**Hand-over after customer visit: heavy palletizing arm**

The customer builds end-of-line packing equipment and sells it through dealers. They need a floor-mounted jointed robot arm that takes sacks, cartons and whole layers from a conveyor and stacks them on pallets. They expect to build 150 a year. Dealers install and service the arms themselves, often far from the factory, with hand tools and a forklift.

**What it must do**
- Carry 300 kg, gripper included, out to 3200 mm from the waist axis.
- Keep the tool face level at every reach and height. Stacks topple if it tips.
- Turn 180° each way at the waist, at 100°/s, with a mechanical limit that spares the cables.
- Turn the load 360° each way about the vertical, at 200°/s.
- With the load's centre line 1.8 m from the waist axis, bring the tool face anywhere from 300 to 1900 mm above the floor.
- Return to a taught point within 0.5 mm.
- Run two shifts a day.
- Hold the load when power fails, and know its position after a long shutdown.

**What it must fit**
- Grippers to ISO 9409-1-125-6-M10.
- Fixed base within 1000 × 800 mm, before the cables are plugged in.
- Arm mass no more than 1400 kg, for dealers' forklifts and ordinary factory floors.
- Three-phase 380 V. The control cabinet stands apart and isn't part of this job. It connects at the base.

**Where it works**
- Indoors, in sack dust and occasional splashes: IP54.

**Service**
- A dealer must be able to change a motor or the cables, renew the grease and reset the zero position on site, without measuring equipment.

The designer's answer:

**1. What the loads come to**

The reach splits into 315 mm from waist to shoulder, 1270 mm of lower arm, 1350 mm of forearm and 265 mm to the tool axis: 3200 mm in all. I allow 0.3 g for lifts and stops.

- Shoulder: at full stretch the payload gives 2943 N × 2.62 m = 7.7 kN m. With the arm's own weight I estimate 14.4 kN m.
- Elbow: 2943 N × 1.35 m = 4.0 kN m, or about 5.4 kN m with forearm and wrist.
- Tipping at the wrist pivot: 2943 N × 0.265 m = 0.78 kN m, or about 0.95 kN m with the wrist itself.

**2. Keeping the load level**

A powered tilt axis would do it, but every 40 kg at the wrist adds 40 × 9.81 × 1.35 = 0.53 kN m at the elbow, which has nothing to spare. Two parallelograms in series do it without a drive. The first runs from a turret bracket up a rear link to a bell crank at the elbow. The second runs from the crank along an upper link to the wrist.

- The crank's pins lie 225 mm above the elbow, 335 mm ahead and 385 mm behind. At the ends of travel the parallelograms stay about 17° and 19° from flat.
- There the upper link pulls 0.95 / 0.117 m = 8.1 kN and the rear link 0.95 / 0.143 m = 6.6 kN, or 10.5 and 8.6 kN with 0.3 g.
- The rear link is bowed by 180 mm. With the arm leaning back, the edge of a straight one would pass 98 mm from the arm's centre line and hit the elbow head, whose radius is 163 mm.
- Preloaded pairs of taper roller bearings take the play out of the pivots.

**3. Driving the elbow directly**

A motor low on the turret with a push rod would take weight off the arm. But full reach needs the two arms in line, where a rod lever that continues the forearm is flat and has no leverage. Even a lever set at the best angle comes within 24° of flat at both ends of the elbow's 132°, and keeps only 41% of its leverage there. So motor and reducer sit at the elbow.

**4. Carrying the shoulder**

The 7000 N m shoulder reducer can't hold 14.4 kN m continuously. A counterweight giving 8.8 kN m on a 0.6 m lever would weigh 1.5 t, more than the whole arm may. A gas cylinder fits instead.

- Its 56 mm rod at 15.5 MPa gives 38 kN extended.
- At full stretch that becomes 51.6 kN on a 171 mm lever: 8.8 kN m.
- Its dead centre is 9° behind upright, so it helps in both directions.
- Its price is a side load. It pushes 202.5 mm beside the shoulder's main bearings and tilts them by 10.5 kN m.

**5. Four drives**

Each axis has a servo motor with brake and absolute encoder, and a cycloidal reducer, chosen for low play and shock capacity. Waist, shoulder and elbow share one 7 kW motor, so one spare covers three axes.

| Axis | Ratio | Motor × ratio, rated | Drive limit, rated / peak | Motor speed |
|---|---|---|---|---|
| Waist | 180 | 8.1 kN m | 3.1 / 7.8 kN m | 3000 rpm at 100°/s |
| Shoulder | 191.7 | 8.6 kN m | 6.9 / 17.5 kN m | 3035 rpm at 95°/s |
| Elbow | 184.3 | 8.3 kN m | 4.9 / 12.25 kN m | 3072 rpm at 100°/s |
| Tool | 91 | 1.05 kN m | 0.78 / 1.96 kN m | 3033 rpm at 200°/s |

The motors may run at 3200 rpm. At their rated 1500 rpm they could give more torque than the drives allow: shoulder, elbow and tool are limited to suit their reducers, and the waist to 3100 N m, below its reducer's 3900.

Screw friction carries the output torque. At the shoulder, 18 M12 screws on a 128 mm radius alone give 18 × 70 kN × 0.15 × 0.128 m = 24 kN m.

**6. Getting cables through a turning waist**

A motor on the waist axis would block the only path that doesn't wind cables round the base. So it stands 150 mm off-axis and drives a hollow reducer through a 20:100 gear pair. A 62 mm tube carries eight leads up the middle.

- At least 1500 mm of each lead runs free between its saddle in the base and the bush at the top of the tube, so 180° of waist travel twists it by at most 120° per metre, against a rating of 180°.
- Above the tube, the elbow and tool leads share a 28 mm conduit, clamped to the arm, with a free loop at the elbow.
- Keyed plugs, saddles and split grommets let the harness be changed with its motor plugs on.
- A battery board under a hood on the rear panel keeps the turn counts. Either cell can be changed while the other holds.

**7. Stopping at the ends**

A fixed waist post would stop the turret short of 180°. A swinging dog gives way by about 30°, so the turret stops a little past 180° each way. At peak torque the peg takes 7800 / 0.28 m = 28 kN. Its root sees 28 kN × 29.6 mm / 3200 mm³ = 259 MPa; normalised C45 yields at 305 MPa or more. Polyurethane pads limit shoulder and elbow; whether they can take a full-speed overrun has to be worked out.

**8. Materials and making**

At 150 a year, wooden patterns and laser cutting pay; dies don't.

- **Large pieces:** sand-cast ductile iron, with 1.5° draft and 3 mm of stock on machined faces. The lower arm is a box about 258 × 199 mm with 13 mm side walls and about 16 mm front and rear. At full stretch, bending puts about 14.4 kN m / 920,000 mm³ = 16 MPa in it, and ductile iron yields at 220 MPa or more, so stiffness sets its size. The fork round the balancer has yet to be calculated.
- **Crank and links:** cast flat without cores. Both eyes of a link are bored in one set-up, because their spacing keeps the tool level.
- **Pins and shafts:** 42CrMo4 bar, heat-treated before turning, ground on fits and seal lands.
- **Gears:** 16MnCr5, hobbed, case-hardened, fits ground.
- **Arm cover, plates and cable brackets:** laser-cut steel sheet, bent where needed.
- **Bought:** motors, reducers, balancer, bearings, seals, connectors, stop pads.

**9. Assembly and service**

1. Close the base from below; fit the connector panel, stop dog, waist reducer and centre gear.
2. Lower on the turret with its cable tube; add the link bracket and waist motor.
3. Fit the shoulder drive, lower arm and uncharged balancer.
4. Add the forearm with its drive, then the crank on its axle.
5. Add the wrist. Seat both its bearings before closing either cover, so that the shaft's far end can be backed.
6. Fit the links and check that the tool face is level.
7. Charge the balancer, lay in the harness, grease and run in.

For service, the motors come off from outside. The brake goes with the motor: even with gripper and load off, the forearm then drops with 5.4 − 4.0 = 1.4 kN m, and the balancer can throw the arm up. Dealers need a brace for both joints that fits wherever a motor fails; its strength has to be worked out with gripper and load still on. Each reducer is filled on one side of its discs and drained on the other, so new grease pushes out the old. Pins set the zero of waist, shoulder, elbow and wrist; two grooved blocks set the tool axis.

**10. Check against the brief**

Sections 9 and 10 ask for four changes that the model below doesn't have yet. It can't be released until all four are in.

| Target | Verdict |
|---|---|
| 300 kg at 3200 mm | Reach met. **Shoulder not shown:** an estimated 6.8 of 6.9 kN m at most is too close to call. **Elbow missed on continuous rating:** 5.4 against 4.9 kN m with the forearm level |
| Level tool face | Met by geometry: the links match their arms at 1270 and 1350 mm. Tilt from boring tolerances to be worked out; sag under 300 kg to be tested |
| Waist ±180°, 100°/s, with a limit that spares the cables | Travel and speed met. The stop holds peak torque. **Limit missed in a full-speed overrun:** the peg bends, and whether the cables are spared is to be tested |
| Tool ±360°, 200°/s | Met: 3033 of 3200 rpm, and no stop or cable in the way |
| 300 to 1900 mm high at 1.8 m | Met: the elbow needs −35° and the forearm 7° of rise, against limits of −42° and 17° |
| 0.5 mm repeatability | To be tested |
| Two shifts | Not shown: lives of reducers, bearings and leads to be worked out, then tested with the larger elbow reducer |
| Holding without power | To be tested: the shoulder brake must hold 6800 / 191.7 = 35 N m |
| Position kept | Backed by two cells; duration to be tested |
| ISO 9409-1-125-6-M10 | Met: six M10 on a 125 mm circle, 80 mm pilot |
| Base 1000 × 800 mm | Met: 875 × 722 mm over connector levers and casting tabs |
| 1400 kg | Met as drawn: 1200 kg, before harness and grease. To be added up again with the four changes |
| 380 V | Met: 380 V motors, plugs for 630 V |
| IP54 | To be tested |
| 150 a year | Processes chosen for it |
| Installing by forklift | Open: lifting gear for the turret's four M16 threads and anchors for the eight M20 floor holes must be specified |
| Dealer service | **Motor change missed:** it isn't safe without the brace. The rest is provided for; to be tried with hand tools |

**Weak spots, and what must change**
- The elbow is over its rating only near level. From a 25° dip it holds less than 4.9 kN m. It must get the shoulder's reducer and drive limit, with forearm, arm head and elbow stops redrawn round the wider case and clear of the upper link. At 33 kg more for the reducer alone, this adds at least 0.3 kN m where the shoulder has only 0.1 to spare, so the balancer has to be worked out again, with weights from the model and cold gas: 10 °C less costs 8.8 × 10 / 293 = 0.3 kN m.
- The waist stop holds peak torque but can't absorb a full-speed overrun: the payload alone brings ½ × 300 × (3.2 × 1.75)² = 4.7 kJ. The peg bends, then peg and dog are replaced. The stop needs a buffer for the energy of load and arm. Its stroke has to be worked out, within the 1.5 × 180 = 270° that the leads can twist.
- Only the controller keeps the upper parallelogram from going flat, because that position depends on two axes at once. Past flat, the load can tip. Padded stops between forearm and bell crank must prevent it; crank, rear link and bracket have to be worked out for the blow.
- At the worst combined loads I estimate 30 of 34 kN m on the waist bearings and 18.7 of 22 on the shoulder's. Both sums must be redone with the heavier elbow before release.

design.py (build123d, millimetres) builds the pieces and their assembly, and ends with product, the parts list, where each made piece names the folder of its shop programs. Its other words: bodies: what moves as one, the first standing still; joins: how the copies of a body hold; joints: a tree, each at 0 in the pose drawn; stops: copies that meet at the end of a range; loops: pins that close a linkage; couples: gears, screws, belts and cables; followers: pushed along until they touch; springs: their two ends; cables: drawn only; order: each copy with the way it comes from, and how far; show: about six seconds of the product at work; stands: false if it is held, hung or bolted down; mounted: what a wall, door or bench holds; pushed: stays until it is moved on; carries: the load of its use; yearly: how many are made in a year; spec: the ratings, loads, sizes and flows of such a product; drives: what moves each axis; tools: tool points with their payload. Part 1 of 6:

FILE: design.py
"""Four-axis palletizing robot: 300 kg payload, 3200 mm reach, direct elbow drive, two levelling parallelograms.

The arm points to -x. Lower arm, crank, links and balancer lie on the near side (-y), the shoulder and elbow motors on the far side.
Outlines are lists of corners (u, v, radius); one (u, v, radius) alone is a circle.
"""

import math
from dataclasses import dataclass
from functools import cache

from build123d import *


# Axes
SHOULDER_X, SHOULDER_Z = -315, 710
ARM_LENGTH, FOREARM_LENGTH = 1270, 1350
FLANGE_X, FLANGE_Z = -265, -230  # tool face from the wrist pivot
FRONT_PIN, REAR_PIN = (-335, 225), (385, 225)  # short sides of the two parallelograms
BALANCER_PIN, ANCHOR_PIN = (-172, 16), (263, 560)  # on the lower arm from J2; on the turret
ELBOW_Z = SHOULDER_Z + ARM_LENGTH
WRIST_X = SHOULDER_X - FOREARM_LENGTH
BRACKET_PIN = (SHOULDER_X + REAR_PIN[0], SHOULDER_Z + REAR_PIN[1])
LINK_Y, BALANCER_Y = -172, -200  # middle planes

# Foundry and machine shop
DRAFT = math.tan(math.radians(1.5))
STOCK = 3  # on the machined faces and seats of a casting
LEAD = 0.8  # lead-in chamfer of seats
EDGE_BREAK = 0.4  # on the cut edges that a hand meets
PITCH = {4: 0.7, 5: 0.8, 6: 1, 8: 1.25, 10: 1.5, 12: 1.75, 16: 2}
CLEARANCE = {3: 3.4, 4: 4.5, 5: 5.5, 6: 6.6, 8: 9, 10: 11, 12: 13.5, 16: 17.5, 20: 24}
HEAD = {4: 7, 5: 8.5, 6: 10, 8: 13, 10: 16, 12: 18, 16: 24}  # ISO 4762
SINK = {4: 8, 5: 10, 6: 11, 8: 15, 10: 18, 12: 20, 16: 26}  # their counterbores
UP, DOWN, NEAR, FAR, FRONT, REAR = (0, 0, 1), (0, 0, -1), (0, -1, 0), (0, 1, 0), (-1, 0, 0), (1, 0, 0)


def polar(r, angle, centre=(0, 0)):
    return (centre[0] + r * math.cos(math.radians(angle)), centre[1] + r * math.sin(math.radians(angle)))


def ring(count, r, first=0, centre=(0, 0)):
    return [polar(r, first + 360 * k / count, centre) for k in range(count)]


def groups(r, first, offsets):
    """Three groups of holes, as on the output of a cycloidal reducer."""
    return [polar(r, first + 120 * k + offset) for k in range(3) for offset in offsets]


def grid(us, vs):
    return [(u, v) for u in us for v in vs]


def rectangle(u0, u1, v0, v1, r):
    return [(u0, v0, r), (u1, v0, r), (u1, v1, r), (u0, v1, r)]


def centred(size, r, at=(0, 0)):
    return rectangle(at[0] - size[0] / 2, at[0] + size[0] / 2, at[1] - size[1] / 2, at[1] + size[1] / 2, r)


def swung(corners, angle, centre=(0, 0)):
    """Corners or spots turned by an angle and moved to a centre."""
    return [(*polar(math.hypot(u, v), math.degrees(math.atan2(v, u)) + angle, centre), *rest) for u, v, *rest in corners]


@dataclass(frozen=True)
class Motor:
    """An AC servo motor. z = 0 is its flange face, the shaft points to +z."""
    frame: float
    corner: float  # radius over the flange's corners
    flange: float
    body: float  # length without the encoder cap
    cap: tuple  # diameter, length
    spigot: float
    bolt: int
    bolt_r: float
    shaft: tuple  # diameter, length
    key: tuple  # width, height, length, DIN 6885
    draw_screw: int
    o_ring: int
    seal: tuple  # the oil seal in its nose


@dataclass(frozen=True, eq=False)
class Reducer:
    """A cycloidal reducer. z = 0 is its output face, the case lies toward +z. Hole patterns are as seen on the output face."""
    length: float
    output_r: float
    nose: float  # where the case begins
    case_r: float
    flange: tuple  # radius, from, to
    case_bolts: tuple  # size, spots
    output_bolts: tuple  # (size, thread depth, spots), ...
    bore_r: float
    first_crank: float  # degrees
    pins: int
    gears: tuple  # module, teeth of the input gear, teeth of a planet, from, to
    bearings: tuple  # the two main bearings: bore, outside, width, where the first begins
    disc: float  # from one cycloid disc to the other

    @property
    def crank_r(self):
        return self.gears[0] * (self.gears[1] + self.gears[2]) / 2

    @property
    def carrier_r(self):
        return min(self.output_r, (self.bearings[1] - 1) / 2)

    @property
    def ratio(self):
        return 1 + self.pins * self.gears[2] / self.gears[1]


# Drives: the motors have standard flanges and shafts
BIG_MOTOR = Motor(180, 114, 20, 285, (96, 55), 114.3, 12, 100, (35, 79), (10, 8, 32), 8, 122, (35, 52, 7))
SMALL_MOTOR = Motor(130, 81, 12, 160, (84, 52), 110, 8, 72.5, (22, 50), (6, 6, 20), 6, 116, (22, 35, 7))
J1_REDUCER = Reducer(125, 195, 12, 190, (228, 43, 75), (16, ring(16, 208)), ((16, 35, groups(160, 107, (-19, -9.5, 9.5, 19))),), 48, 47, 36, (2.5, 44, 44, 14, 32), (296, 352, 23, 42), 18)
J2_REDUCER = Reducer(140, 157, 14, 176, (197.5, 28, 56), (12, ring(28, 187)), ((12, 24, groups(128, 116, (-21, -10.5, 0, 10.5, 21, 31.5))), (16, 28, groups(98, 116, (-8.5, 8.5)))), 28, 56, 52, (1.5, 18, 66, 10, 26), (276, 322, 26, 22), 27)
J3_REDUCER = Reducer(116, 128, 23, 142, (163, 36, 64), (12, ring(20, 152, 9)), ((12, 24, groups(115, 90, (-32.5, -19.5, -6.5, 6.5, 19.5, 32.5))), (16, 28, groups(90, 90, (-10, 10)))), 28, 30, 50, (1.5, 18, 66, 10, 26), (225, 257, 14, 41), 19)
J4_REDUCER = Reducer(72, 68, 4, 79, (95, 27, 49), (8, ring(16, 87, 11.25)), ((12, 20, groups(55, 60, (-12.5, 12.5))),), 19, 0, 40, (1, 20, 45, 8, 18), (120, 137, 9, 25), 12)
J1_GEARS = (2.5, 20, 100)  # module, pinion, centre gear: 180 to 1 with the reducer
J1_MOTOR_ANGLE = 47
J1_MOTOR_AT = polar(J1_GEARS[0] * (J1_GEARS[1] + J1_GEARS[2]) / 2, J1_MOTOR_ANGLE)
J1_OUTPUT_Z, J1_MOTOR_Z = 315, 495
J2_OUTPUT_Y, J3_OUTPUT_Y, J4_OUTPUT_Z = -72, -140, -197
MOTOR_GAP = {"J2": 178, "J3": 148, "J4": 107}  # from a reducer's output face to its motor's flange
MOTOR_THREAD = 18  # at J2 and J3: blind, so that no grease creeps out along the screws
RAW_GAP = 2 * STOCK  # the least from a reducer to a wall that stays as cast
CASE_GROOVE = 8  # from a reducer's flange to the middle of the O-ring on its pilot
O_RING_GROOVE = (4, 2.3)  # for a 3 mm cord: squeezed 23%, filled to 77%
PLUG = (10, 1, 10)  # grease plugs: thread, pitch, depth

# Pivots: 30208 taper roller bearings in the links and the wrist, 30211 in the crank
EYE_R, EYE_WIDTH, EYE_GAP = 54, 60, 2
PIVOT_BEARING = (40, 80, 19.75, 18, 16)  # bore, outside, width, cone, cup
CRANK_BEARING = (55, 100, 22.75, 21, 18)
LINK_SEAL, WRIST_SEAL, CRANK_SEAL, TUBE_SEAL = (60, 80, 8), (50, 72, 8), (80, 100, 10), (70, 90, 10)
CAP_O_RING, CAP_GROOVE = (75, 2.5), (3, 2.1)  # shuts a link eye's outer side: squeezed 16%, filled to 78%
LOCK_SCREW, LOCK_GROOVE = (10, 25), (12, 2)  # a set screw holds each link pin and the wrist shaft in a groove: width, depth
LINK_SHIM, WRIST_SHIM = (26, 37, 0.3), (63, 80, 0.5)  # DIN 988, picked at assembly to set the preload
EYE_SHOULDER = 2  # half the rib between the two cups of a link eye
LINK_NEAR, LINK_FAR = LINK_Y - EYE_WIDTH / 2, LINK_Y + EYE_WIDTH / 2
LUG_NEAR, LUG_FAR = LINK_FAR + EYE_GAP, LINK_FAR + EYE_GAP + EYE_WIDTH  # lugs of wrist and bracket
BALANCER_BEARING = (40, 62, 28, 22)  # GE 40: bore, outside, ball, ring
BALANCER_SEAT, BALANCER_SPACER, BALANCER_TIP = 55, 12, 29  # the pins' large seat, spacer length, seat at the tip
PIN_FLANGE, PIN_SCREW_R = (88, 7), 36
STOP_PAD, STOP_PAD_SCREWS = (56, 36, 14), 32

# Base
BASE_PARTING, BASE_TOP, BASE_WALL = 20, J1_OUTPUT_Z - J1_REDUCER.flange[2], 13
FOOT_HALF, FOOT_CORNER, FOOT_PAD, FOOT_TOP, FOOT_WEB = 355, 100, 182, 37, (9, 31)
FLOOR_BOLTS = grid((-312, 312), (-228, 228)) + grid((-228, 228), (-312, 312))
FLOOR_PINS, FLOOR_PIN_D, FLOOR_SEAT = grid((-272,), (-272, 272)), 16, 40
CONE = [(0, BASE_PARTING, 0), (304, BASE_PARTING, 0), (303, 62, 40), (237, 190, 80), (236, BASE_TOP + STOCK, 0), (0, BASE_TOP + STOCK, 0)]
FOOT_BLEND = 8
DECK_TOP = J1_OUTPUT_Z - J1_REDUCER.length - RAW_GAP
DECK = (DECK_TOP - 14, DECK_TOP)  # closes the waist reducer's grease room
CONE_ROOM = [(0, -30, 0), (291, -30, 0), (289, 59, 27), (233, DECK[0], 12), (70, DECK[0], 8), (62, DECK[0] - 8, 4), (0, DECK[0] - 8, 0)]
BOX_END, BOX_TOP, BOX_BLEND = 460, 204, 12
BOX = [(120, -170, 10), (324, -170, 16), (361, -215, 16), (BOX_END + STOCK, -215, 9), (BOX_END + STOCK, 215, 9), (361, 215, 16), (324, 170, 16), (120, 170, 10)]
BOX_ROOM = [(150, -155, 12), (332, -155, 28), (368, -199, 10), (BOX_END - 18, -199, 10), (BOX_END - 18, 199, 10), (368, 199, 10), (332, 155, 28), (150, 155, 12)]
PANEL_Z, PANEL_SIZE, PANEL_OPENING, PANEL_T, GASKET_T, GASKET_GAP = 106, (412, 184), (356, 136), 4, 2, 1.7
PANEL_SCREWS = grid((-194, -65, 65, 194), (-81, 81))
BOX_RIB, BOX_RIB_TOP, BOX_RIB_Z = (322, 340), 57, 47  # takes the harness bracket and the earth screw
HARNESS_SCREWS, BASE_EARTH_Y = (-30, 74), 128
DOG_PIVOT, DOG_Z, DOG_T, DOG_LENGTH, DOG_R = (366, 0), 221, 29.8, 92, 20
DOG_POST, DOG_POST_X = (34, 48), -94.5  # diameter, height; from the pivot, flush with the tip
DOG_JOURNAL = (38, 50)  # stands in the base and takes the blow off the screw: diameter, depth of its seat
DOG_SCREW = (20, 80, 16, 22)  # ISO 7379, which only keeps the dog down: shoulder, its length, thread, its length
DOG_BOSS, DOG_RIB = (30, 130), (20, 162)  # under the box's roof: radius and width, each with its lower end
BOTTOM_R, BOTTOM_Z, BOTTOM_T, BOTTOM_SCREWS = 315, 13, 3, ring(16, 303, 11.25)  # recess of the plate that shuts the base from below
J1_DRAIN = (-234, 20, 211)  # between two of the reducer's screws
J1_ZERO_PIN = polar(282, 28)  # a pin drops through the turret's rim into a boss on the box
DOG_BLOCK = [(305, 57, 9), (365, 31, 9), (365, 100, 9), (305, 100, 9)]
# The stop holds J1's peak torque, 28 kN, at under 300 MPa. In an overrun at speed the peg bends first, at about 75 kN; peg and dog are then renewed.
PEG_D, PEG_LENGTH, PEG_AT = 32, 48, (-280, 0)
PEG_SHANK, PEG_SCREW = 44, (8, 80)  # it stands this deep in the turret's rim, and the screw only keeps it up
PEG_BOSS = rectangle(-275, -240, -32, 32, 12)

# Turret
DISC_R, DISC_Z, DISC_TOP, HUB_TOP = 303, 309, 362, 394
DISC = [(0, J1_OUTPUT_Z - STOCK, 0), (191, J1_OUTPUT_Z - STOCK, 0), (192, DISC_Z - STOCK, 0), (200, DISC_Z - STOCK, 0), (202, 342, -6), (258, 342, -6), (260, DISC_Z, -2), (DISC_R, DISC_Z, -2), (DISC_R - 1, DISC_TOP, 12), (192, DISC_TOP, -4), (190, HUB_TOP + 1, -4), (136, HUB_TOP + 1, 0), (122, 384, 0), (0, 384, 0)]
GEAR_ROOM_R, GEAR_ROOM_TOP = 143, 366
PINION_ROOM_R, PINION_ROOM_TOP, J1_FILLER = 32, 372, (-48, 98, 383)
DRUM_R, DRUM_NEAR = 204, -56
DRUM_FLOOR = J2_OUTPUT_Y + J2_REDUCER.length + RAW_GAP + 2
DRUM_TAIL_R, DRUM_WALL, DRUM_FAR, J2_MOTOR_Y = 200, 17, DRUM_FLOOR + 20, J2_OUTPUT_Y + MOTOR_GAP["J2"]
J2_PILOT_DEPTH = 32
UPRIGHT = [(-111, 345, 12), (-111, 690, 12), (-500, 690, 12), (-484, 580, 60), (-338, 368, 30), (-272, 336, 12), (-250, 345, 20)]
BUTTRESS = [(-113, 346, 12), (-113, 700, 12), (-462, 664, 20), (-418, 488, 40), (-336, 369, 30), (-262, 334, 12), (-240, 346, 20)]
BUTTRESS_FAR, BUTTRESS_ROOF, BUTTRESS_BLEND = 170, 558, 30  # it carries the whole width of the drum, and its roof sweeps up into the drum's far face
UPRIGHT_ROOM = [(-134, 390, 16), (-134, 620, 10), (-467, 620, 10), (-467, 576, 10), (-318, 366, 20), (-190, 368, 20)]
BUTTRESS_ROOM = [(-134, 390, 16), (-134, 620, 10), (-434, 620, 8), (-402, 493, 25), (-318, 368, 20), (-190, 368, 20)]
BUTTRESS_BORE = [(0, 360, 0), (BUTTRESS_FAR - 20, 360, 10), (BUTTRESS_FAR - 20, 540, 12), (DRUM_FAR - 18, 542, 30), (DRUM_FAR - 18, 630, 0), (0, 630, 0)]  # the same hollow in y and z
ROOT_BLEND, LEDGE_BLEND, PAD_BLEND = 12, 8, 16  # round the upright's foot, on the near wall's ledge, beside the transport pads
NEAR_ROOTS, REAR_ROOTS = [(DISC_TOP, -316, -172), (HUB_TOP + 1, -172, -120)], [(384, -48, 60), (HUB_TOP + 1, 64, 142)]  # the upright's foot: level, from, to
UPRIGHT_WINDOW, NOSE_WINDOW = rectangle(-315, -235, 430, 494, 24), (-384, 30, 436)
NOSE_LIP = [(-200, 347, 0), (-200, DISC_TOP - 0.5, 0), (-310, DISC_TOP - 0.5, 60), (-419, 519, 0), (-434, 509, 0), (-336, 367, 20), (-314, 347, 20)]  # it runs down the sloping front and sweeps out on to the disc
NOSE_LIP_PLAN = [(-440, -30, 0), (-440, -50, 0), (-384, -60, 200), (-346, -74, 80), (-316, -102, 120), (-214, -208, 0), (-205, -30, 0)]
STOP_LUGS, STOP_LUG = (22, 200), [(190, -44, 6), (253, -24, 8), (253, 24, 8), (190, 44, 6)]
BEAM_X, BEAM_Y, BEAM_Z = (-113, 204), (-120, -23), (598, 688)
BEAM_ROOT = [(-135, DRUM_NEAR + 2, 4), (70, DRUM_NEAR + 2, 4), (70, -25, 0), (-10, -20, 150), (-109, 56, 50), (-117, 86, 0), (-135, 86, 4)]  # spreads the balancer's thrust over the drum's width
BEAM_ROOT_SIDE = [(80, BEAM_Z[0] + 1, 0), (80, BEAM_Z[1] - 2.5, 0), (-109, BEAM_Z[1] - 2.5, 28), (-118, 732, 0), (-140, 732, 0), (-140, 550, 0), (-116, 550, 0), (-110, BEAM_Z[0] + 1, 28)]  # blends above and below
BEAM_ROOT_POCKET = [(-92, -26, 8), (-24, -26, 7), (-92, 26, 8)]
BEAM_OPENING = rectangle(119, 164, -101, -46, 13)  # lets a driver through to two waist screws
WALL_Y = (-300, -278)
WALL = [(-160, 345, 8), (197, 345, 8), (197, 447, 8), (205, 452, 8), (205, 678, 8), (50, 678, 330), (-160, 502, 110)]
WALL_WINDOW = rectangle(-76, 52, 440, 522, 38)
WALL_LEDGE = [(-311, 347, 4), (-290, 347, 2), (-290, 372, 2), (-311, 372, 4)]  # y, z
WALL_TOE = [(-236, 348, 0), (-144, 348, 2), (-144, 412, 2), (-159, 412, 2), (-159, DISC_TOP + 0.5, 42), (-210, DISC_TOP + 0.5, 30)]
ANCHOR_FACE, REAR_WALL_X = 206, (176, 197)
TRANSPORT_PADS, TRANSPORT_Y, TRANSPORT_Z = (-120, 120), 330, 343
TRANSPORT_PAD, TRANSPORT_ROOT = (64, 58, 7), 262  # width, height and corner radius, at the y where it leaves the disc
CABLE_PLATE, CABLE_PLATE_AT, CABLE_PLATE_Y = (176, 77), (20, 481), -TRANSPORT_Y
SADDLE_SPAN, CONDUIT_D, RAIL_T = 56, 28, 6
CABLE_PLATE_SCREWS, CABLE_PLATE_SADDLE, CABLE_PLATE_SPARE = 76, -74, -40
PINION_BEARING, PINION_BEARING_Z = (55, 100, 21), 378  # 6211-2RS, greased for life, as it stands above the bath: fast on the pinion, floating in the turret
CIRCLIP, CIRCLIP_GROOVE = (2, 5.4, 7.2), (52, 2.15)  # DIN 471, 55 x 2: thickness, width, lug
TUBE_BORE, TUBE_FLANGE, TUBE_SCREWS, TUBE_O_RING = 62, (106, 8), ring(4, 46, 45), 75
TUBE_BUSH = (20, 3, 1.8)  # seals the tube's mouth and grips the harness: depth, flange, squeeze on a side
LINER_BORE, LINER_SHANK, LINER_MOUTH, LINER_FIT = 50, 24, (68, 12, 8), 0.15  # keeps the leads off the tube's lower edge; the mouth's diameter, height and rounding
LOCK_WASHER = (17, 24, 2)  # under the waist screws

# Link bracket and balancer anchor
BLADE_Y, BRACKET_FOOT, PIN_HEAD_ROOM = (-120, -68), 27, 94
BLADE = [(38, BEAM_Z[1] - STOCK, 0), (205, BEAM_Z[1] - STOCK, 0), (200, 820, 380), (110, 960, 10), (20, 935, 10), (52, 810, 400)]
BLADE_SLOT = [(108, 718, 7), (140, 718, 7), (136, 795, 200), (104, 860, 8), (81, 849, 8), (107, 790, 180)]
BRACKET_SCREWS, BRACKET_DOWELS = grid((52, 98, 187), (-41,)), grid((75, 148), (-35,))
DOWEL, DOWEL_SUNK, DOWEL_SLOT = (10, 32), 15, 12  # one dowel places the bracket; the other stands in a slot along the line between them, and only keeps it from turning
ANCHOR_HALF, ANCHOR_FLANGE = 66, 40
ANCHOR = [(-57 - STOCK, -110, 0), (-17, -110, 10), (-14, -72, 24), (56, -16, 20), (56, 16, 20), (-14, 72, 24), (-17, 110, 10), (-57 - STOCK, 110, 0)]  # about its pin
ANCHOR_SCREWS = grid((-42, 42), (-90, 90))

# Lower arm, from J2
ARM_PARTING, ARM_FACE, ARM_BACK, ARM_CHAMFER, ARM_WALL = -190, -282, -83, 21, 13
ARM = [(-253, -63, 78), (-50, -63, 200), (82, 85, 130), (82, 190, 200), (69, 255, 200), (69, 790, 300), (51, 930, 300), (51, 1146, 30), (-173, 1146, 30), (-198, 175, 350), (-253, 50, 100)]
ARM_SHOULDER = [*ARM[:6], (48, 930, 300), (2, 1146, 30), *ARM[8:]]  # where the chamfer begins: it sweeps in toward the head
ARM_ROOM = [(-182, 187, 25), (52, 207, 25), (52, 790, 280), (32, 930, 300), (-4, 1110, 25), (-158, 1110, 25)]
HEAD_ROOM = [(-152, 1000, 10), (50, 1000, 10), (58, 1010, 100), (148, 1092, 100), (148, 1220, 4), (-150, 1220, 4)]
FORK_Y = (-256, -129)
FORK = [(-228, -130, 45), (160, -130, 45), (160, 232, 45), (20, 180, 150), (-146, 172, 90), (-228, 42, 60)]
FORK_BLENDS = (6, 35)  # from the fork's roof into the cheek, and into the foot, which carries the beam
CHEEK_WINDOW = [(-149, 80, 13), (-121, 60, 40), (-90, -1, 20), (-12, 42, 150), (27, 105, 80), (33, 170, 14), (-85, 158, 150)]
GREASE_WINDOW = (-240, BALANCER_Y, 64)
FOOT_R, FOOT_Y, FOOT_RECESS, FOOT_FLOOR = 190, (-130, -62), 159, -97
FOOT_RIM = (172, 4)  # radius, height
FOOT_SWEEP = [(53, 150, 6), (178, 64, 6), (74, 250, 120), (66, 286, 6), (53, 286, 6)]  # the foot's rim sweeps up into the beam's rear wall
J2_DRAIN, J3_DRAIN, J3_DRAIN_SINK = (75, -96), (0, -96), (22, 5)  # on the planets' side of each reducer, from its axis
J2_DRAIN_WELL = ((70, -90), 25, 4)  # leads from the nearest planet to that plug: place, diameter, depth
FOOT_EAR, FOOT_EAR_HOLE = [(-251, 10, 12), (-243, -112, 70), (-50, -186, 12), (-120, 10, 12)], (-208, -92)
J2_RANGE, J2_OVERRUN, J2_PAD_AT = (-41, 90), 2, 44  # degrees; a dog on the arm meets the turret's lugs this far past the range, its pads this far out on their flanks
HEAD_Y, HEAD_RECESS, HEAD_FLOOR = (-203, -120), 145, -190
ARM_HEAD = [(-166, 900, 12), (40, 780, 12), (68, 810, 12), (68, 985, 130), (163, 1085, 120), (163, ARM_LENGTH + 163, 162), (-163, ARM_LENGTH + 163, 162)]
HEAD_BLEND, HEAD_BLEND_X = 30, (-163, -137)  # from the beam's front wall into the head
HEAD_EAR, HEAD_EAR_HOLE = rectangle(-208, -150, -36, 38, 22), (-183, 0)  # from J3
J3_STOP_ANGLE, J3_STOP_R = -18, 206
HEAD_LUG = [(171, -STOP_PAD[2], 5), (260, -STOP_PAD[2], 7), (250, -85, 150), (195, -142, 8), (135, -112, 8), (171, -55, 100)]  # along the stop's radius
J3_LOW_STOP = -45  # degrees; here the forearm's dog comes down on a second pad, behind the crank
LOW_LUG = [(-33, 0, 3), (35, 0, 3), (35, 34, 8), (-33, 26, 6)]  # about that pad's seat
LOW_LUG_WEB, LOW_LUG_Y = [(-44, -56, 6), (34, 2, 6), (34, 33, 8), (-33, 25, 20), (-78, 24, 6)], -146
COVER_AT, COVER_SIZE, COVER_SCREWS = (-61, 660), (102, 130), grid((-42, 42), (-56, 56))
CONDUIT_X, RAIL_Y, RAIL_SIZE = -10, -295, (77, 200)
RAILS = ((871, 1), (368, -1))  # middle, and the way to the saddles
RAIL_SCREWS, RAIL_SADDLES, RAIL_SPARE = -86, (29, 90), 60
PIN_FACE = -286
AXLE_FLANGE, AXLE_SCREWS, AXLE_PILOT = (144, 17), ring(8, 56, 22.5), (60, 8)

# Forearm, from J3
FOREARM_HALF, FOREARM_WALL, ELBOW_R, TIP_R, TIP_HALF = 70, 10, 178, 52, 73
FOREARM = [(-FOREARM_LENGTH, -50, 10), (-870, -8, 3500), (0, -122, 10), (0, 177, 10), (-760, 142, 5000), (-FOREARM_LENGTH, 51, 10)]
FOREARM_ROOM = [(-1290, -34, 14), (-870, 2, 3500), (-100, -97, 16), (-100, 161, 8), (-760, 131, 4800), (-1290, 49, 14)]
OVAL_AT, OVAL, OVAL_TILT = (-566, 55), rectangle(-78, 78, -36, 36, 35), 3
GUSSET, GUSSET_Y = [(-258, -70, 6), (-146, -198, 30), (-30, -170, 10), (-30, -70, 6)], (-FOREARM_HALF, -44)  # under the near wall only
GUSSET_POCKET = [(-212, -104, 4), (-152, -172, 4), (-144, -116, 4)]
ZERO_BOSS_Y = -FOREARM_HALF - 4  # face of the J3 zero pin's boss, which swings past the lower arm's low lug
ELBOW_DOG, ELBOW_DOG_Y = [(-32, 166, 6), (38, 166, 6), (54, 233, 10), (-17, 235, 10)], (-116, -72)  # meets the pad on the arm's head 5 degrees past the range
ELBOW_DOG_POCKET = [(-11, 192, 4), (32, 186, 4), (40, 223, 4), (-6, 224, 4)]
ELBOW_DOG_RIB = [(-78, 160, 3), (-78, 232, 6), (-8, 172, 3), (-8, 160, 3)]  # y, z
TIP_OPENING, TIP_FLOOR_R = rectangle(-1420, -1262, -38, 38, 10), 40  # the J4 leads lie in it, over the wrist shaft
J3_ROOM_Y = J3_OUTPUT_Y + J3_REDUCER.length + 3  # the machined floor behind the reducer
J3_SEAT_Y, ELBOW_FLOOR, J3_MOTOR_Y = J3_OUTPUT_Y + J3_REDUCER.flange[2], -4, J3_OUTPUT_Y + MOTOR_GAP["J3"]
FOREARM_SADDLE, FOREARM_SADDLE_Y, SADDLE_PAD, LEAD_HOLE = (-316, 20), 76, (26, 84, 8), (-236, 20, 28)  # on the far wall
CLAMP_X, CLAMP_Z, CLAMP_SPAN = -1240, 75, 56

# Bell crank, from J3
CRANK_Y, CRANK_WEB, CRANK_HUB_R, CRANK_HUB_Y = (-254, -210), 14, 70, (-290, -210)
CRANK = [(-345, 174, 20), (-290, 148, 100), (0, -72, 60), (165, 88, 250), (402, 184, 20), (356, 270, 20), (195, 186, 450), (-110, 180, 500), (-306, 270, 20)]
CRANK_POCKETS = ([(-296, 166, 12), (-84, 8, 8), (-56, 66, 50), (-7, 78, 6), (-7, 170, 6), (-112, 168, 420), (-262, 236, 12)],
                 [(7, 78, 6), (52, 66, 50), (76, 24, 6), (158, 99, 262), (332, 170, 12), (318, 236, 12), (198, 174, 400), (7, 170, 6)])
CRANK_TAB, CRANK_TAB_HOLE = rectangle(95, 127, 112, 180, 15), (111, 129)
CRANK_SHOULDER = (-252, -245)  # between the two cups
CRANK_COVER_SCREWS, CRANK_COVER_PLUG, COVER_T = ring(6, 59), (0, 35), 7
ELBOW_BRACKET_AT, ELBOW_BRACKET_ANGLE, ELBOW_BRACKET_T = (-259, 238), -23, 3
ELBOW_BRACKET_SPAN = 38

# Links
UPPER_BAR, UPPER_POCKET, UPPER_PADS, UPPER_PAD_R = (54, 32), (238, 37), [99 + 288 * k for k in range(5)], 16
REAR_BAR, REAR_BOW, REAR_POCKET, REAR_PAD_R = (90, 38), 180, 70, 26
LINK_WEB, LINK_PLUG_SINK = 11, 2

# Wrist, from its pivot
WRIST_R, WRIST_WALL, WRIST_BOTTOM, NECK_R, EAR_Y = 120, 17, -90, 97, (75, 124)
NECK_BLEND, WRIST_FLOOR = 6, 16
WRIST_NEAR_WALL = [(-395, WRIST_BOTTOM, 0), (-130, WRIST_BOTTOM, 150), (10, -50, 10), (10, 52, 10), (-170, 56, 300), (-298, 235, 8), (-350, 235, 8), (-344, 110, 200), (-395, 0, 0)]
WRIST_FAR_WALL = [(-395, WRIST_BOTTOM, 0), (-130, WRIST_BOTTOM, 150), (10, -50, 10), (-5, 53, 10), (-170, 0, 200), (-395, 0, 0)]
WRIST_NECK = [(-130, 40, 0), (-103, 40, 0), (-82, 100, 30), (-82, 320, 0), (-130, 320, 0)]  # y, z: the wall thickens inward under the lug, which the link twists
WRIST_YOKE = [(-110, -100, 0), (110, -100, 0), (110, 16, 0), (72, -34, 20), (-72, -34, 20), (-110, 16, 0)]  # y, z: ties both ears together against their bearings' thrust
WRIST_WELL = [(-400, -145, 20), (-138, -72, 20), (-138, 72, 20), (-400, 145, 20)]  # x, y: the motor's room ahead of the yoke
WRIST_THROAT = rectangle(-120, 100, -80, 80, 30)  # x, y: the forearm's room behind it
WELL_DRAIN = ((-151, 0), 8)  # lets splash water out: place, diameter
WRIST_WINDOW = [(-236, -4, 9), (-88, -2, 7), (-90, 14, 7), (-172, 42, 250), (-246, 94, 12)]
WRIST_LIP = [(2, 45, 0), (-30, 51, 40), (-62, 104, 0), (2, 104, 0)]  # blunts the edge where the slanted wall runs out
WRIST_BADGE = [(-241, -46, 4), (-223, -68, 4), (-112, -68, 4), (-91, -46, 4), (-112, -24, 4), (-223, -24, 4)]
WRIST_TAB, WRIST_TAB_HOLE = rectangle(30, 80, -24, 24, 5), (66, 0)
WRIST_COVER_R, WRIST_COVER_SCREWS = 56, ring(4, 48, 45)
WRIST_CUP_Y = 117  # back of each cup
J4_SEAT_Z, J4_MOTOR_Z = J4_OUTPUT_Z + J4_REDUCER.flange[2], J4_OUTPUT_Z + MOTOR_GAP["J4"]
TOOL_FLANGE_R, TOOL_FLANGE_TOP = (78, 79.98), J4_OUTPUT_Z + 2  # body; rim, the 160 h8 that centres a tool to ISO 9409-1
J4_SUMP, J4_DRAIN = (40, 20), (73, 12, 24)  # in the tool flange, under the planets: diameter and floor, and its plug
TOOL_BOLTS, TOOL_DOWEL, TOOL_PILOT = ring(6, 62.5, 30), (62.5, 0), (80, 8)  # ISO 9409-1-125-6-M10
ZERO_BLOCK = (16, 20, 22)

# Turned pieces
BEARING_FIT, SEAL_FIT = 0.03, 0.3  # interference of bearing rings and of lip seals
LIGHT_FIT = 0.01  # k5: on the pinion's ball bearing, and on the pivots' cones, which a screw draws on
SLIP, PILOT_PLAY = 0.04, 0.14  # clearance of slip fits, and of the large spigots
BACKLASH = 0.08  # off each tooth, in modules
LINK_PIN_HEAD, CAP_SPIGOT = (90, 4), (26, 8)
CAP_T = EYE_WIDTH / 2 - EYE_SHOULDER - PIVOT_BEARING[2]
LOCK_NUT = (50, 1.5, 70, 11)  # KM10: thread, pitch, outside, width
CENTRE_GEAR_Z, CENTRE_GEAR_WIDTH, CENTRE_GEAR_WEB, CENTRE_GEAR_BORE, CENTRE_GEAR_SCREWS = 326, 26, 14, 100, ring(6, 66)
TUBE_Z = (DECK[0] - 14, HUB_TOP + 4)  # its mouth stands above the hub's rim


@dataclass(frozen=True)
class InputGear:
    """A pinion cut on a sleeve that is keyed on a motor's shaft. z = 0 is its toothed end."""
    motor: Motor
    module: float
    teeth: int
    width: float
    neck: tuple  # diameter, end
    sleeve: float
    flange_z: float  # of the motor
    screw_z: float = 0  # seat of the draw screw's head
    journal: tuple = ()  # diameter, from, to

    @property
    def shaft_z(self):
        return self.flange_z - self.motor.shaft[1]

    @property
    def length(self):
        return self.flange_z - 6


J1_PINION_Z = CENTRE_GEAR_Z - 2
J1_PINION = InputGear(BIG_MOTOR, *J1_GEARS[:2], CENTRE_GEAR_WIDTH + 4, (42, 51), 54, J1_MOTOR_Z - J1_PINION_Z, 33, (PINION_BEARING[0] + LIGHT_FIT, PINION_BEARING_Z - J1_PINION_Z, PINION_BEARING_Z - J1_PINION_Z + PINION_BEARING[2]))
ARM_INPUT_GEAR = InputGear(BIG_MOTOR, *J3_REDUCER.gears[:2], 17, (22, 40), 52, MOTOR_GAP["J3"] - J3_REDUCER.gears[3])
SHOULDER_INPUT_GEAR = InputGear(BIG_MOTOR, *J2_REDUCER.gears[:2], 17, (22, 40), 52, MOTOR_GAP["J2"] - J2_REDUCER.gears[3], MOTOR_GAP["J2"] - MOTOR_GAP["J3"])
J4_INPUT_GEAR = InputGear(SMALL_MOTOR, *J4_REDUCER.gears[:2], 11, (17, 32), 35, MOTOR_GAP["J4"] - J4_REDUCER.gears[3])
KEY_START, KEYWAY_DEPTH = 14, {10: 3.3, 6: 2.8}  # from the motor's flange; in the hub, DIN 6885

# Sheet pieces
CONNECTORS, CONNECTOR_CUTOUT, CONNECTOR_SCREWS = (-110, 110), (35, 112), grid((-16, 16), (-65, 65))  # heavy-duty connector, size 24B
EARTH_STUD, EARTH_WASHER_T = (160, -40), 0.8
BOARD_SIZE, BOARD_CORNER, BOARD_T, BOARD_HOLE, BOARD_SCREWS, STANDOFF, STANDOFF_HOLE = (100, 80), 3, 1.6, 3.2, grid((-44, 44), (-34, 34)), 12, 4.2
HOOD, HOOD_FLANGE, HOOD_SCREWS = (134, 92, 36), (160, 108, 4), grid((-74, 74), (-48, 48))  # covers the board on the panel's outside, where the cells are changed
BOARD_PLUG, BOARD_LEAD_HOLE = 38, (57, 8)  # along the panel; the hole's place and diameter
CELL_X, CELL_ROWS, CELL_PEGS, CELL_PEG_D = -32, (-16, 16), ((2.75, 6), (49.25, -6)), 2.65  # AA holders: plus terminals, and their screw holes
BUNDLE_Y, BUNDLE_Z = (-14, 60), 83  # in the base: the leads of J3 and J4, and beside them those of J1 and J2
TUBE_WAYS = [(14, 12, 13), (0, 22, 7), (-14, 12, 13), (0, 8, 7), (0, -14, CONDUIT_D)]  # x, y, diameter: power and feedback of J1, of J2, the conduit
IN_CONDUIT = [(-4, 4), (7, 6), (0, -7), (8, -2)]  # power and feedback of J3, of J4
IN_TUBE = [(10, 8), (0, 12.5), (-10, 8), (0, 5), *[(x, y - 8) for x, y in IN_CONDUIT]]  # all eight, close round the axis
WAIST_LOOP = [(125, 125, 58, 125), (0, 205, 32, 180), (-205, 0, 32, 270), (0, -195, 32, 0), (130, -80, 56, 90), (62, 0, 82, 180)]  # x, y, z and heading of the bundle's middle
HARNESS_BRACKET, HARNESS_SADDLE_X, HARNESS_T = (-58, 102, 228, 39), 242, 3  # from y, to y, front end, foot
ARM_COVER_T = 2
ELBOW_BRACKET = [(-30, -11, 8), (42, -13, 4), (90, 30, 4), (90, 81, 0), (0, 81, 0), (0, 20, 4), (-32, 20, 4)]
SHELF_WIDTH, SHELF_SADDLE, SHELF_SADDLE_ANGLE = 88, (40, 47), 40
GUIDE, GUIDE_T = rectangle(-66, 27, -21, 92, 8), 3  # keeps the conduit's loop off the link's eye
LEAD_BRACKET, LEAD_TAB, LEAD_HOLES, LEAD_T = (-22, 14, 38), (24, 41), ((12, 14), (-12, 14)), 3  # top: from, to, half width; tab: half width, depth; keyholes for grommets: place, diameter

# Balancer, along its axis from the pin on the arm
BALANCER_FROM = (SHOULDER_X + BALANCER_PIN[0], SHOULDER_Z + BALANCER_PIN[1])
BALANCER_LENGTH = math.dist(BALANCER_FROM, ANCHOR_PIN)
BALANCER_EYE, BARREL_D, BARREL = (38, 27), 100, (135, 456)
ROD_D, ROD_BORE, ROD_NECK = 56, 40, 45  # the gas works on the rod, and fills its bore too
PISTON, PISTON_VENTS = (84, 384, 414), ring(4, 35)  # it only guides
STROKE = (-196, 6)  # 5 degrees of J2 are left when the forward pad is met
BELLOWS, BELLOWS_T = (438, 696, 10), 1.5  # from, to, folds


def side(y):
    return Plane.XZ.offset(-y)


def level(z):
    return Plane.XY.offset(z)


def across(x):
    return Plane.YZ.offset(x)


def on_x(x, spots, centre=(0, 0)):
    return [(x, centre[0] + u, centre[1] + v) for u, v in spots]


def on_y(y, spots, centre=(0, 0)):
    return [(centre[0] + u, y, centre[1] + v) for u, v in spots]


def on_z(z, spots, centre=(0, 0)):
    return [(centre[0] + u, centre[1] + v, z) for u, v in spots]


def outline(corners, inset=0.0):
    """The face within rounded corners, or a circle, drawn in by inset."""
    if not isinstance(corners, list):
        return Face(Wire.make_circle(corners[2] - inset, Plane((corners[0], corners[1], 0))))
    points = [Vector(u, v) for u, v, _ in corners]
    hand = math.copysign(1, sum(a.cross(b).Z for a, b in zip(points, points[1:] + points[:1])))
    bends = []
    for k, (point, (_, _, r)) in enumerate(zip(points, corners)):
        into, out = (point - points[k - 1]).normalized(), (points[(k + 1) % len(points)] - point).normalized()
        turn = math.atan2(into.cross(out).Z, into.dot(out))
        inward = (out - into).normalized()
        point += inward * (inset * hand * math.copysign(1, turn) / math.cos(turn / 2))
        r = r and max(r - inset * hand * math.copysign(1, turn), 1)
        run = r * abs(math.tan(turn / 2))
        bends.append((point - into * run, point + inward * (r / math.cos(turn / 2) - r), point + out * run, out, r))
    edges = []
    for (start, middle, end, out, r), following in zip(bends, bends[1:] + bends[:1]):
        if (following[0] - end).dot(out) <= 0:
            raise ValueError(f"two corner radii overlap near {end}")
        if r:
            edges.append(Edge.make_three_point_arc(start, middle, end))
        edges.append(Edge.make_line(end, following[0]))
    return Face(Wire(edges))


def cove(at, a, b, r):
    """Section of a cast blend in the corner at a point, whose two faces run off at the angles a and b."""
    run = r / math.tan(math.radians(b - a) / 2) + 1
    return [(*polar(run, a - 1, at), 0), (*at, r), (*polar(run, b + 1, at), 0), (*polar(-4, (a + b) / 2, at), 0)]


def slab(corners, a, b, edge=4, parting=None, plane=side, draft=DRAFT, inset=0):
    """A cast body between the levels a and b: widest at the parting, drafted away from it, its two rims rounded by edge (one radius, or one for each)."""
    parting = (a + b) / 2 if parting is None else min(max(parting, min(a, b)), max(a, b))
    with BuildPart() as body:
        loft([plane(h) * outline(corners, inset + draft * abs(h - parting)) for h in dict.fromkeys((a, parting, b) if draft else (a, b))], ruled=True)
        for h, r in zip((a, b), edge if isinstance(edge, tuple) else (edge, edge)):
            if r:
                fillet(rim(body.part, plane(h)), r)
    return body.part


def rim(shape, plane):
    """The edges of a shape that lie in a plane."""
    return [e for e in shape.edges() if all(abs(plane.to_local_coords(e @ t).Z) < 1e-4 for t in (0, 0.5, 1))]


def pocket(corners, mouth, floor, edge=4, plane=side, inset=0):
    """The sand that forms a pocket: it narrows toward its floor."""
    return slab(corners, mouth, floor, (0, edge), mouth, plane, 2 * DRAFT, inset)


def window(corners, a, b, parting=None, plane=side):
    """The sand that forms a through opening: narrowest at the parting."""
    return slab(corners, a, b, 0, parting, plane, -DRAFT)


def prism(corners, a, b, plane=side, edge=0):
    return slab(corners, a, b, edge, plane=plane, draft=0)


def turned(profile):
    """The solid of a profile (r, z) or (r, z, radius) about Z. A negative radius is a chamfer."""
    points, corners = [Vector(corner[:2]) for corner in profile], []
    for k, (u, v, r, *_) in enumerate((*corner, 0) for corner in profile):
        ends = [points[k] + (points[k] - points[j % len(points)]).normalized() * r for j in (k - 1, k + 1)]
        corners += [(end.X, end.Y, 0) for end in ends] if r < 0 else [(u, v, r)]
    with BuildPart() as body:
        revolve(Plane.XZ * outline(corners), Axis.Z)
    return body.part


def rod(d, a, b, bore=0):
    return turned([(bore / 2, a), (d / 2, a), (d / 2, b), (bore / 2, b)])


def facing(point, out):
    """A place whose z points along out."""
    return Plane(point, z_dir=out).location


@dataclass(frozen=True)
class Cut:
    """A row of a piece's machining table. at: points on the finished face; out: the way out of the metal.

    kind: "face" (takes the stock off a round pad, or off a w x h one), "bore", "seat" (a bore to H7, with a lead-in),
    "mouth" (the lead-in at a seat's other end), "groove", "slot", "drill", "ream", "sink" (flat-bottomed), "tap", "rim" (breaks the edge round a pad) or "lip" (that round a hole).
    hollow: the diameter that is already open. sunk: the depth of a thread's countersink. span: the angles between which such an edge stands free.
    """
    name: str
    kind: str
    at: list
    out: tuple
    d: object
    depth: float = 0
    hollow: float = 0
    above: float = 0
    pitch: float = 0
    through: bool = False
    sunk: float = 0
    span: tuple = ()

    @property
    def lead(self):
        return self.pitch or PITCH[self.d]

    @property
    def tap_drill(self):
        return round(self.d - self.lead + 0.01, 1)

    @property
    def drilled(self):
        return self.depth + (0 if self.through else 3 * self.lead if self.kind == "tap" else 2 * (self.kind == "ream"))


def face(name, at, out, d, hollow=0, above=STOCK + 1):
    return Cut(name, "face", at, out, d, 0, hollow, above)


def seat(name, at, out, d, depth, hollow=None):
    return Cut(name, "seat", at, out, d, depth, d - 2 * STOCK - 2 if hollow is None else hollow)


def bore(name, at, out, d, depth, hollow=None, above=0):
    return Cut(name, "bore", at, out, d, depth, d - 2 * STOCK - 2 if hollow is None else hollow, above)


def drill(name, at, out, d, depth, through=True, above=0):
    return Cut(name, "drill", at, out, d, depth, above=above, through=through)


def sink(name, at, out, d, depth, above=0):
    return Cut(name, "sink", at, out, d, depth, above=above)


def tap(name, at, out, d, depth, through=False, pitch=0, above=0, sunk=0):
    return Cut(name, "tap", at, out, d, depth, pitch=pitch, through=through, above=above, sunk=sunk)


def ream(name, at, out, d, depth, through=False):
    return Cut(name, "ream", at, out, d, depth, through=through)


def rim_break(name, at, out, d, room=2, span=()):
    """room: how far under the face the chamfer mill's point may go."""
    return Cut(name + ", break the edge", "rim", at, out, d, room, span=span)


def lip_break(name, at, out, d, room=2, span=()):
    return Cut(name + ", break the edge", "lip", at, out, d, room, span=span)


def drafted(size, height):
    """What is left of a boss's width at this height over its parting."""
    return round(size - 2 * DRAFT * abs(height), 1)


def drafted_pad(pad, height):
    """The same of a pad's width, length and corner radius."""
    return drafted(pad[0], height), drafted(pad[1], height), drafted(2 * pad[2], height) / 2


def grease_port(name, at, out, length, spot=16):
    """A spot face and a plug's thread, with the hole running on to the grease room."""
    return [sink(name + ", spot face", at, out, spot, 0, above=6), tap(name, at, out, PLUG[0], PLUG[2], pitch=PLUG[1]), drill(name + ", way", at, out, 6, length)]


def lock_thread(pin, y, angle):
    """The thread of the set screw that holds a link pin in its lug."""
    return tap("pin set screw", on_y(y, [polar(EYE_R + 1, angle, pin)]), on_y(0, [polar(1, angle)])[0], LOCK_SCREW[0], EYE_R + 1 - LINK_SEAL[0] / 2 + LOCK_GROOVE[1], True, above=1)


def ring_groove(name, at, out, bore_d):
    """The groove of an O-ring in a face."""
    return Cut(name, "groove", [at], out, bore_d - 1 + 2 * O_RING_GROOVE[0], O_RING_GROOVE[1], bore_d - 1)


def motor_seat(name, motor, at, out, depth, cored=None, pad=None, above=STOCK + 1):
    """Face, spigot bore and O-ring groove for a motor's flange."""
    hollow = (cored or motor.spigot) - 2 * STOCK - 2
    return [face(f"{name} motor face", [at], out, pad or 2 * motor.corner + 4, hollow, above),
            seat(f"{name} motor spigot", [at], out, motor.spigot, depth, hollow),
            ring_groove(f"{name} motor O-ring", at, out, motor.o_ring)]


def edge_chip(cut):
    """What the chamfer mill takes off a rim or a lip; it runs on a little into the air at both ends."""
    inset, low = 2 * EDGE_BREAK, -2 * EDGE_BREAK
    with BuildPart() as chip:
        if isinstance(cut.d, tuple):
            pad = centred(cut.d[:2], cut.d[2])
            extrude(level(low) * outline(pad, -EDGE_BREAK / 2), EDGE_BREAK - low, UP)
            loft([level(low) * outline(pad, -EDGE_BREAK), level(EDGE_BREAK) * outline(pad, inset)], ruled=True, mode=Mode.SUBTRACT)
        else:
            r, way, (start, end) = cut.d / 2, 1 if cut.kind == "rim" else -1, cut.span or (0, 360)
            section = [(r - way * inset, EDGE_BREAK, 0), (r + way * EDGE_BREAK, EDGE_BREAK, 0), (r + way * EDGE_BREAK, low, 0)]
            revolve(Plane.XZ.rotated((0, 0, start)) * outline(section), Axis.Z, end - start)
    return chip.part


def machine(cuts):
    """Takes the rows of a machining table off the part that is being built."""
    for cut in cuts:
        if cut.kind in ("rim", "lip"):
            tool = edge_chip(cut)
        elif cut.kind == "slot":
            with BuildSketch(mode=Mode.PRIVATE) as slot:
                SlotOverall(*cut.d)
            tool = extrude(slot.sketch, cut.depth, DOWN, mode=Mode.PRIVATE)
        elif isinstance(cut.d, tuple):
            w, h, r = (*cut.d, 10)[:3]
            tool = extrude(outline(rectangle(-w / 2, w / 2, -h / 2, h / 2, r)), cut.above, UP, mode=Mode.PRIVATE)
        else:
            r, inner = cut.d / 2, cut.hollow / 2 * (cut.kind == "groove")
            steps = {"seat": [(r + LEAD, 0), (r, -LEAD), (r, -cut.depth)], "mouth": [(r + LEAD, 0), (r - LEAD, -2 * LEAD)]}.get(cut.kind, [(r, cut.above), (r, -cut.depth)])
            if cut.sunk:
                steps[:1] = [(r + cut.sunk + cut.above, cut.above), (r, -cut.sunk)]
            if cut.drilled > cut.depth:
                core = cut.tap_drill / 2 if cut.kind == "tap" else r - 0.1
                steps += [(core, -cut.depth), (core, -cut.drilled)]
            tool = turned([(inner, steps[0][1]), *steps, (inner, steps[-1][1])])
        with Locations(*[flat_on(point, cut.out) for point in cut.at]):
            add(tool, mode=Mode.SUBTRACT)


def flat_on(point, out):
    """A place on a face, with its x along the piece's x (along y on faces that look along x)."""
    x = Vector(0, 1, 0) if abs(out[0]) > 0.99 else Vector(1, 0, 0)
    return Plane(point, x_dir=x - Vector(out).normalized() * x.dot(Vector(out).normalized()), z_dir=out).location


def threads(cuts):
    return [{"male": False, "d": c.d, "pitch": c.lead, "from": list(p), "to": list(Vector(p) - Vector(c.out) * c.depth)} for c in cuts if c.kind == "tap" for p in c.at]


def finished(casting, cuts):
    with BuildPart() as piece:
        add(casting)
        machine(cuts)
    return piece.part


def flipped(spots):
    """A hole pattern as seen from the other side."""
    return [(u, -v) for u, v in spots]


# ---------------------------------------------------------------- base

def box_blend(z):
    """Section of the blend between the cone and the far side of the box."""
    r, y = outline(CONE).intersect(Edge.make_line((0, z), (FOOT_HALF, z))).edge().length, BOX[-1][1] - DRAFT * (z - BASE_PARTING)
    angle = math.degrees(math.asin(y / r))
    x, on_cone = polar(r, angle)[0], polar(r - 0.8, angle + 3.5)
    return level(z) * outline([(x + 15, y - 0.8, 0), (x, y, BOX_BLEND), (*on_cone, 0), (x - 12, y - 8, 0)])

@cache
def base_outside():
    with BuildPart() as base:
        add(slab(rectangle(1.5 - FOOT_HALF, FOOT_HALF - 1.5, 1.5 - FOOT_HALF, FOOT_HALF - 1.5, FOOT_CORNER), *FOOT_WEB, 3, BASE_PARTING, level))
        pad = [(FOOT_PAD, FOOT_PAD, 8), (FOOT_HALF, FOOT_PAD, 6), (FOOT_HALF, FOOT_HALF, FOOT_CORNER), (FOOT_PAD, FOOT_HALF, 6)]
        with PolarLocations(0, 4):
            add(slab(pad, -STOCK, FOOT_TOP + 1, (0, 3), BASE_PARTING, level))
        with PolarLocations(0, 3, 90, 270):  # datum tabs
            add(slab(rectangle(FOOT_HALF - 30, FOOT_HALF + 6, -76, 76, 4), FOOT_WEB[0] - 4, FOOT_WEB[1] - 1, 2, BASE_PARTING, level))
        add(turned(CONE))
        add(turned(cove((CONE[1][0] - 0.3, FOOT_WEB[1]), 0, 91.5, FOOT_BLEND)))
        add(slab(BOX, FOOT_WEB[0] + 1, BOX_TOP, (3, 5), BASE_PARTING, level))
        blend = loft([box_blend(z) for z in range(FOOT_WEB[1] - 2, BOX_TOP - 4, 17)], ruled=True, mode=Mode.PRIVATE)
        add([blend, blend.mirror(Plane.XZ)])
        add(turned([(230, BOX_TOP - 3), (CONE[3][0] + 12, BOX_TOP - 0.4), (CONE[3][0], BOX_TOP, BOX_BLEND - 2), (CONE[3][0] - 0.8, BOX_TOP + 12), (230, BOX_TOP + 12)]) & prism(rectangle(0, BOX_END, 12 - BOX[-1][1], BOX[-1][1] - 12, 2), 0, BASE_TOP, level))
        add(slab(rectangle(BOX_END - 30, BOX_END + STOCK + 1, -PANEL_SIZE[0] / 2 - 1, PANEL_SIZE[0] / 2 + 1, 3), 12, BOX_TOP - 4, 0, BASE_PARTING, level, DRAFT / 2))
        for block in (DOG_BLOCK, [(u, -v, r) for u, v, r in DOG_BLOCK]):
            add(slab(block, BOX_TOP - 5, BASE_TOP + 2, (0, 4), 0, level))
        add(slab((*DOG_PIVOT, DOG_BOSS[0] - 1), BOX_TOP - 5, DOG_Z + STOCK, 0, 0, level))
        add(slab((*J1_ZERO_PIN, 15), BOX_TOP - 5, BASE_TOP, (0, 3), 0, level))
        add(pocket((0, 0, J1_REDUCER.case_r - STOCK), BASE_TOP + STOCK + 1, DECK[1], 3, level), mode=Mode.SUBTRACT)
    return base.part


@cache
def base_room():
    with BuildPart() as room:
        add(turned(CONE_ROOM))
        add(slab(BOX_ROOM, FOOT_WEB[0] + 1 + BASE_WALL, BOX_TOP - BASE_WALL - 1, 8, BASE_PARTING, level))
        add(turned([(222, DECK[0] - 1), (0, DECK[0] - 1), (0, BOX_TOP), (222, BOX_TOP)]) - turned(CONE_ROOM), mode=Mode.SUBTRACT)
        add(prism(rectangle(-PANEL_OPENING[0] / 2, PANEL_OPENING[0] / 2, PANEL_Z - PANEL_OPENING[1] / 2, PANEL_Z + PANEL_OPENING[1] / 2, 15), BOX_END - 30, BOX_END + 30, across))
        add(rod(TUBE_SEAL[0] - 4, DECK[0] - 20, DECK[1] + 20))
        add(prism(rectangle(*BOX_RIB, HARNESS_BRACKET[0] - 4, BOX[5][1], 4), FOOT_WEB[0], BOX_RIB_TOP, level, (0, 3)), mode=Mode.SUBTRACT)
        add(prism((*DOG_PIVOT, DOG_BOSS[0]), DOG_BOSS[1], BOX_TOP, level, (12, 0)), mode=Mode.SUBTRACT)
        add(prism(rectangle(DOG_PIVOT[0] - DOG_RIB[0] / 2, DOG_PIVOT[0] + DOG_RIB[0] / 2, DOG_RIB[1], BOX_TOP, 6), BOX[2][1], -BOX[2][1]), mode=Mode.SUBTRACT)
    return room.part


BASE_CUTS = [
    face("feet", on_z(0, grid(*[(-(FOOT_HALF + FOOT_PAD) / 2, (FOOT_HALF + FOOT_PAD) / 2)] * 2)), DOWN, (FOOT_HALF - FOOT_PAD + 8,) * 2),
    drill("floor bolts", on_z(0, FLOOR_BOLTS), DOWN, CLEARANCE[20], FOOT_TOP + 2),
    ream("floor pins", on_z(0, FLOOR_PINS), DOWN, FLOOR_PIN_D, FOOT_TOP + 2, True),
    bore("bottom recess", [(0, 0, 0)], DOWN, 2 * BOTTOM_R, BOTTOM_Z, 2 * CONE_ROOM[2][0] - 2),
    tap("bottom screws", on_z(BOTTOM_Z, BOTTOM_SCREWS), DOWN, 5, 12),
    *[lip_break("bottom recess", [(0, 0, FOOT_WEB[0])], DOWN, 2 * BOTTOM_R, span=(angle - 32, angle + 32)) for angle in range(0, 360, 90)],  # between the feet
    face("reducer face", [(0, 0, BASE_TOP)], UP, 480, 2 * (J1_REDUCER.case_r - STOCK - 2)),
    seat("reducer pilot", [(0, 0, BASE_TOP)], UP, 2 * J1_REDUCER.case_r, BASE_TOP - DECK[1] - STOCK),
    seat("tube seal", [(0, 0, DECK[1])], UP, TUBE_SEAL[1], TUBE_SEAL[2] + 0.5, TUBE_SEAL[0] - 6),
    bore("tube way", [(0, 0, DECK[1] - TUBE_SEAL[2])], UP, TUBE_SEAL[0] + 4, 14, TUBE_SEAL[0] - 6),
    face("dog boss", on_z(DOG_Z, [DOG_PIVOT]), UP, 2 * DOG_BOSS[0]),
    tap("reducer screws", on_z(BASE_TOP, J1_REDUCER.case_bolts[1]), UP, 16, 28),
    seat("dog journal", on_z(DOG_Z, [DOG_PIVOT]), UP, *DOG_JOURNAL, 0),
    tap("dog screw", on_z(DOG_Z - DOG_JOURNAL[1], [DOG_PIVOT]), UP, DOG_SCREW[2], DOG_SCREW[3] + 4),
    ream("J1 zero pin", on_z(BASE_TOP, [J1_ZERO_PIN]), UP, 12, 20),
    sink("floor bolt seats", on_z(FOOT_TOP, FLOOR_BOLTS), UP, FLOOR_SEAT, 0, 2),
    lip_break("floor bolt seats", on_z(FOOT_TOP + 1, FLOOR_BOLTS), UP, FLOOR_SEAT, 0.8),
    lip_break("floor bolts", on_z(FOOT_TOP, FLOOR_BOLTS), UP, CLEARANCE[20]),
    lip_break("floor pins", on_z(FOOT_TOP + 1, FLOOR_PINS), UP, FLOOR_PIN_D),
    rim_break("reducer face", [(0, 0, BASE_TOP)], UP, 2 * CONE[4][0]),
    rim_break("dog boss", on_z(DOG_Z, [DOG_PIVOT]), UP, drafted(2 * DOG_BOSS[0] - 2, DOG_Z - BOX_TOP + 5), span=(-70, 70)),  # behind the two blocks
    face("panel face", [(BOX_END, 0, PANEL_Z)], REAR, (440, 212), above=STOCK + 2),
    tap("panel screws", on_x(BOX_END, PANEL_SCREWS, (0, PANEL_Z)), REAR, 6, 11),
    tap("harness screws", on_x(BOX_RIB[1], grid(HARNESS_SCREWS, (BOX_RIB_Z,))), REAR, 6, BOX_RIB[1] - BOX_RIB[0], True),
    tap("earth screw", [(BOX_RIB[1], BASE_EARTH_Y, BOX_RIB_Z)], REAR, 8, BOX_RIB[1] - BOX_RIB[0], True),
    *grease_port("J1 drain", [J1_DRAIN], FRONT, 52),
]


def make_base():
    return finished(base_outside() - base_room(), BASE_CUTS)


# ---------------------------------------------------------------- turret

J2_AT = (SHOULDER_X, SHOULDER_Z)
J2_SEAT_Y = J2_OUTPUT_Y + J2_REDUCER.flange[2]
NOSE_SLOPE = (UPRIGHT[3][1] - UPRIGHT[4][1], 0, UPRIGHT[4][0] - UPRIGHT[3][0])  # into the upright's sloping front


def along_y(centre):
    """A place whose z runs along +y, with x kept."""
    return Pos(centre[0], 0, centre[1]) * Rot(-90, 0, 0)


def buttress():
    step = [(DRUM_FAR, 720, 0), (DRUM_FAR, BUTTRESS_ROOF, BUTTRESS_BLEND), (BUTTRESS_FAR + 10, BUTTRESS_ROOF - 2, 0), (BUTTRESS_FAR + 10, 720, 0)]
    with BuildPart() as body:
        add(slab(BUTTRESS, 0, BUTTRESS_FAR, 0, 0))
        add(prism(step, -500, 0, across), mode=Mode.SUBTRACT)
        far = [e for e in body.edges() if e.bounding_box().min.Y > DRUM_FAR - 1]
        across_roof = [e for e in ShapeList(far).filter_by(Axis.X) if e.center().Y < BUTTRESS_FAR - 1]
        fillet([e for e in far if e not in across_roof], 8)
    return body.part


def nose_lip():
    with BuildPart() as lip:
        add(prism(NOSE_LIP, -220, -40))
        add(prism(NOSE_LIP_PLAN, 340, 530, level), mode=Mode.INTERSECT)
        fillet([e for e in lip.edges() if e.bounding_box().max.Y < -45 and NOSE_LIP[3][0] + 4 < e.center().X < NOSE_LIP_PLAN[5][0] - 1], 4)
    return lip.part


def pad_blends():
    """Where the sides of the four transport pads run into the disc's rim."""
    outer, inner = (math.degrees(math.acos((TRANSPORT_PADS[1] + u) / DISC_R)) for u in (31.5, -31))
    sections = cove(polar(DISC_R - 0.6, outer), outer - 90, 90, PAD_BLEND), cove(polar(DISC_R - 0.6, inner), 90, inner + 90, PAD_BLEND)
    blends = [prism(section, TRANSPORT_Z - 22, TRANSPORT_Z + 6, level) for section in sections]
    for plane in (Plane.XZ, Plane.YZ):
        blends += [blend.mirror(plane) for blend in blends]
    return blends
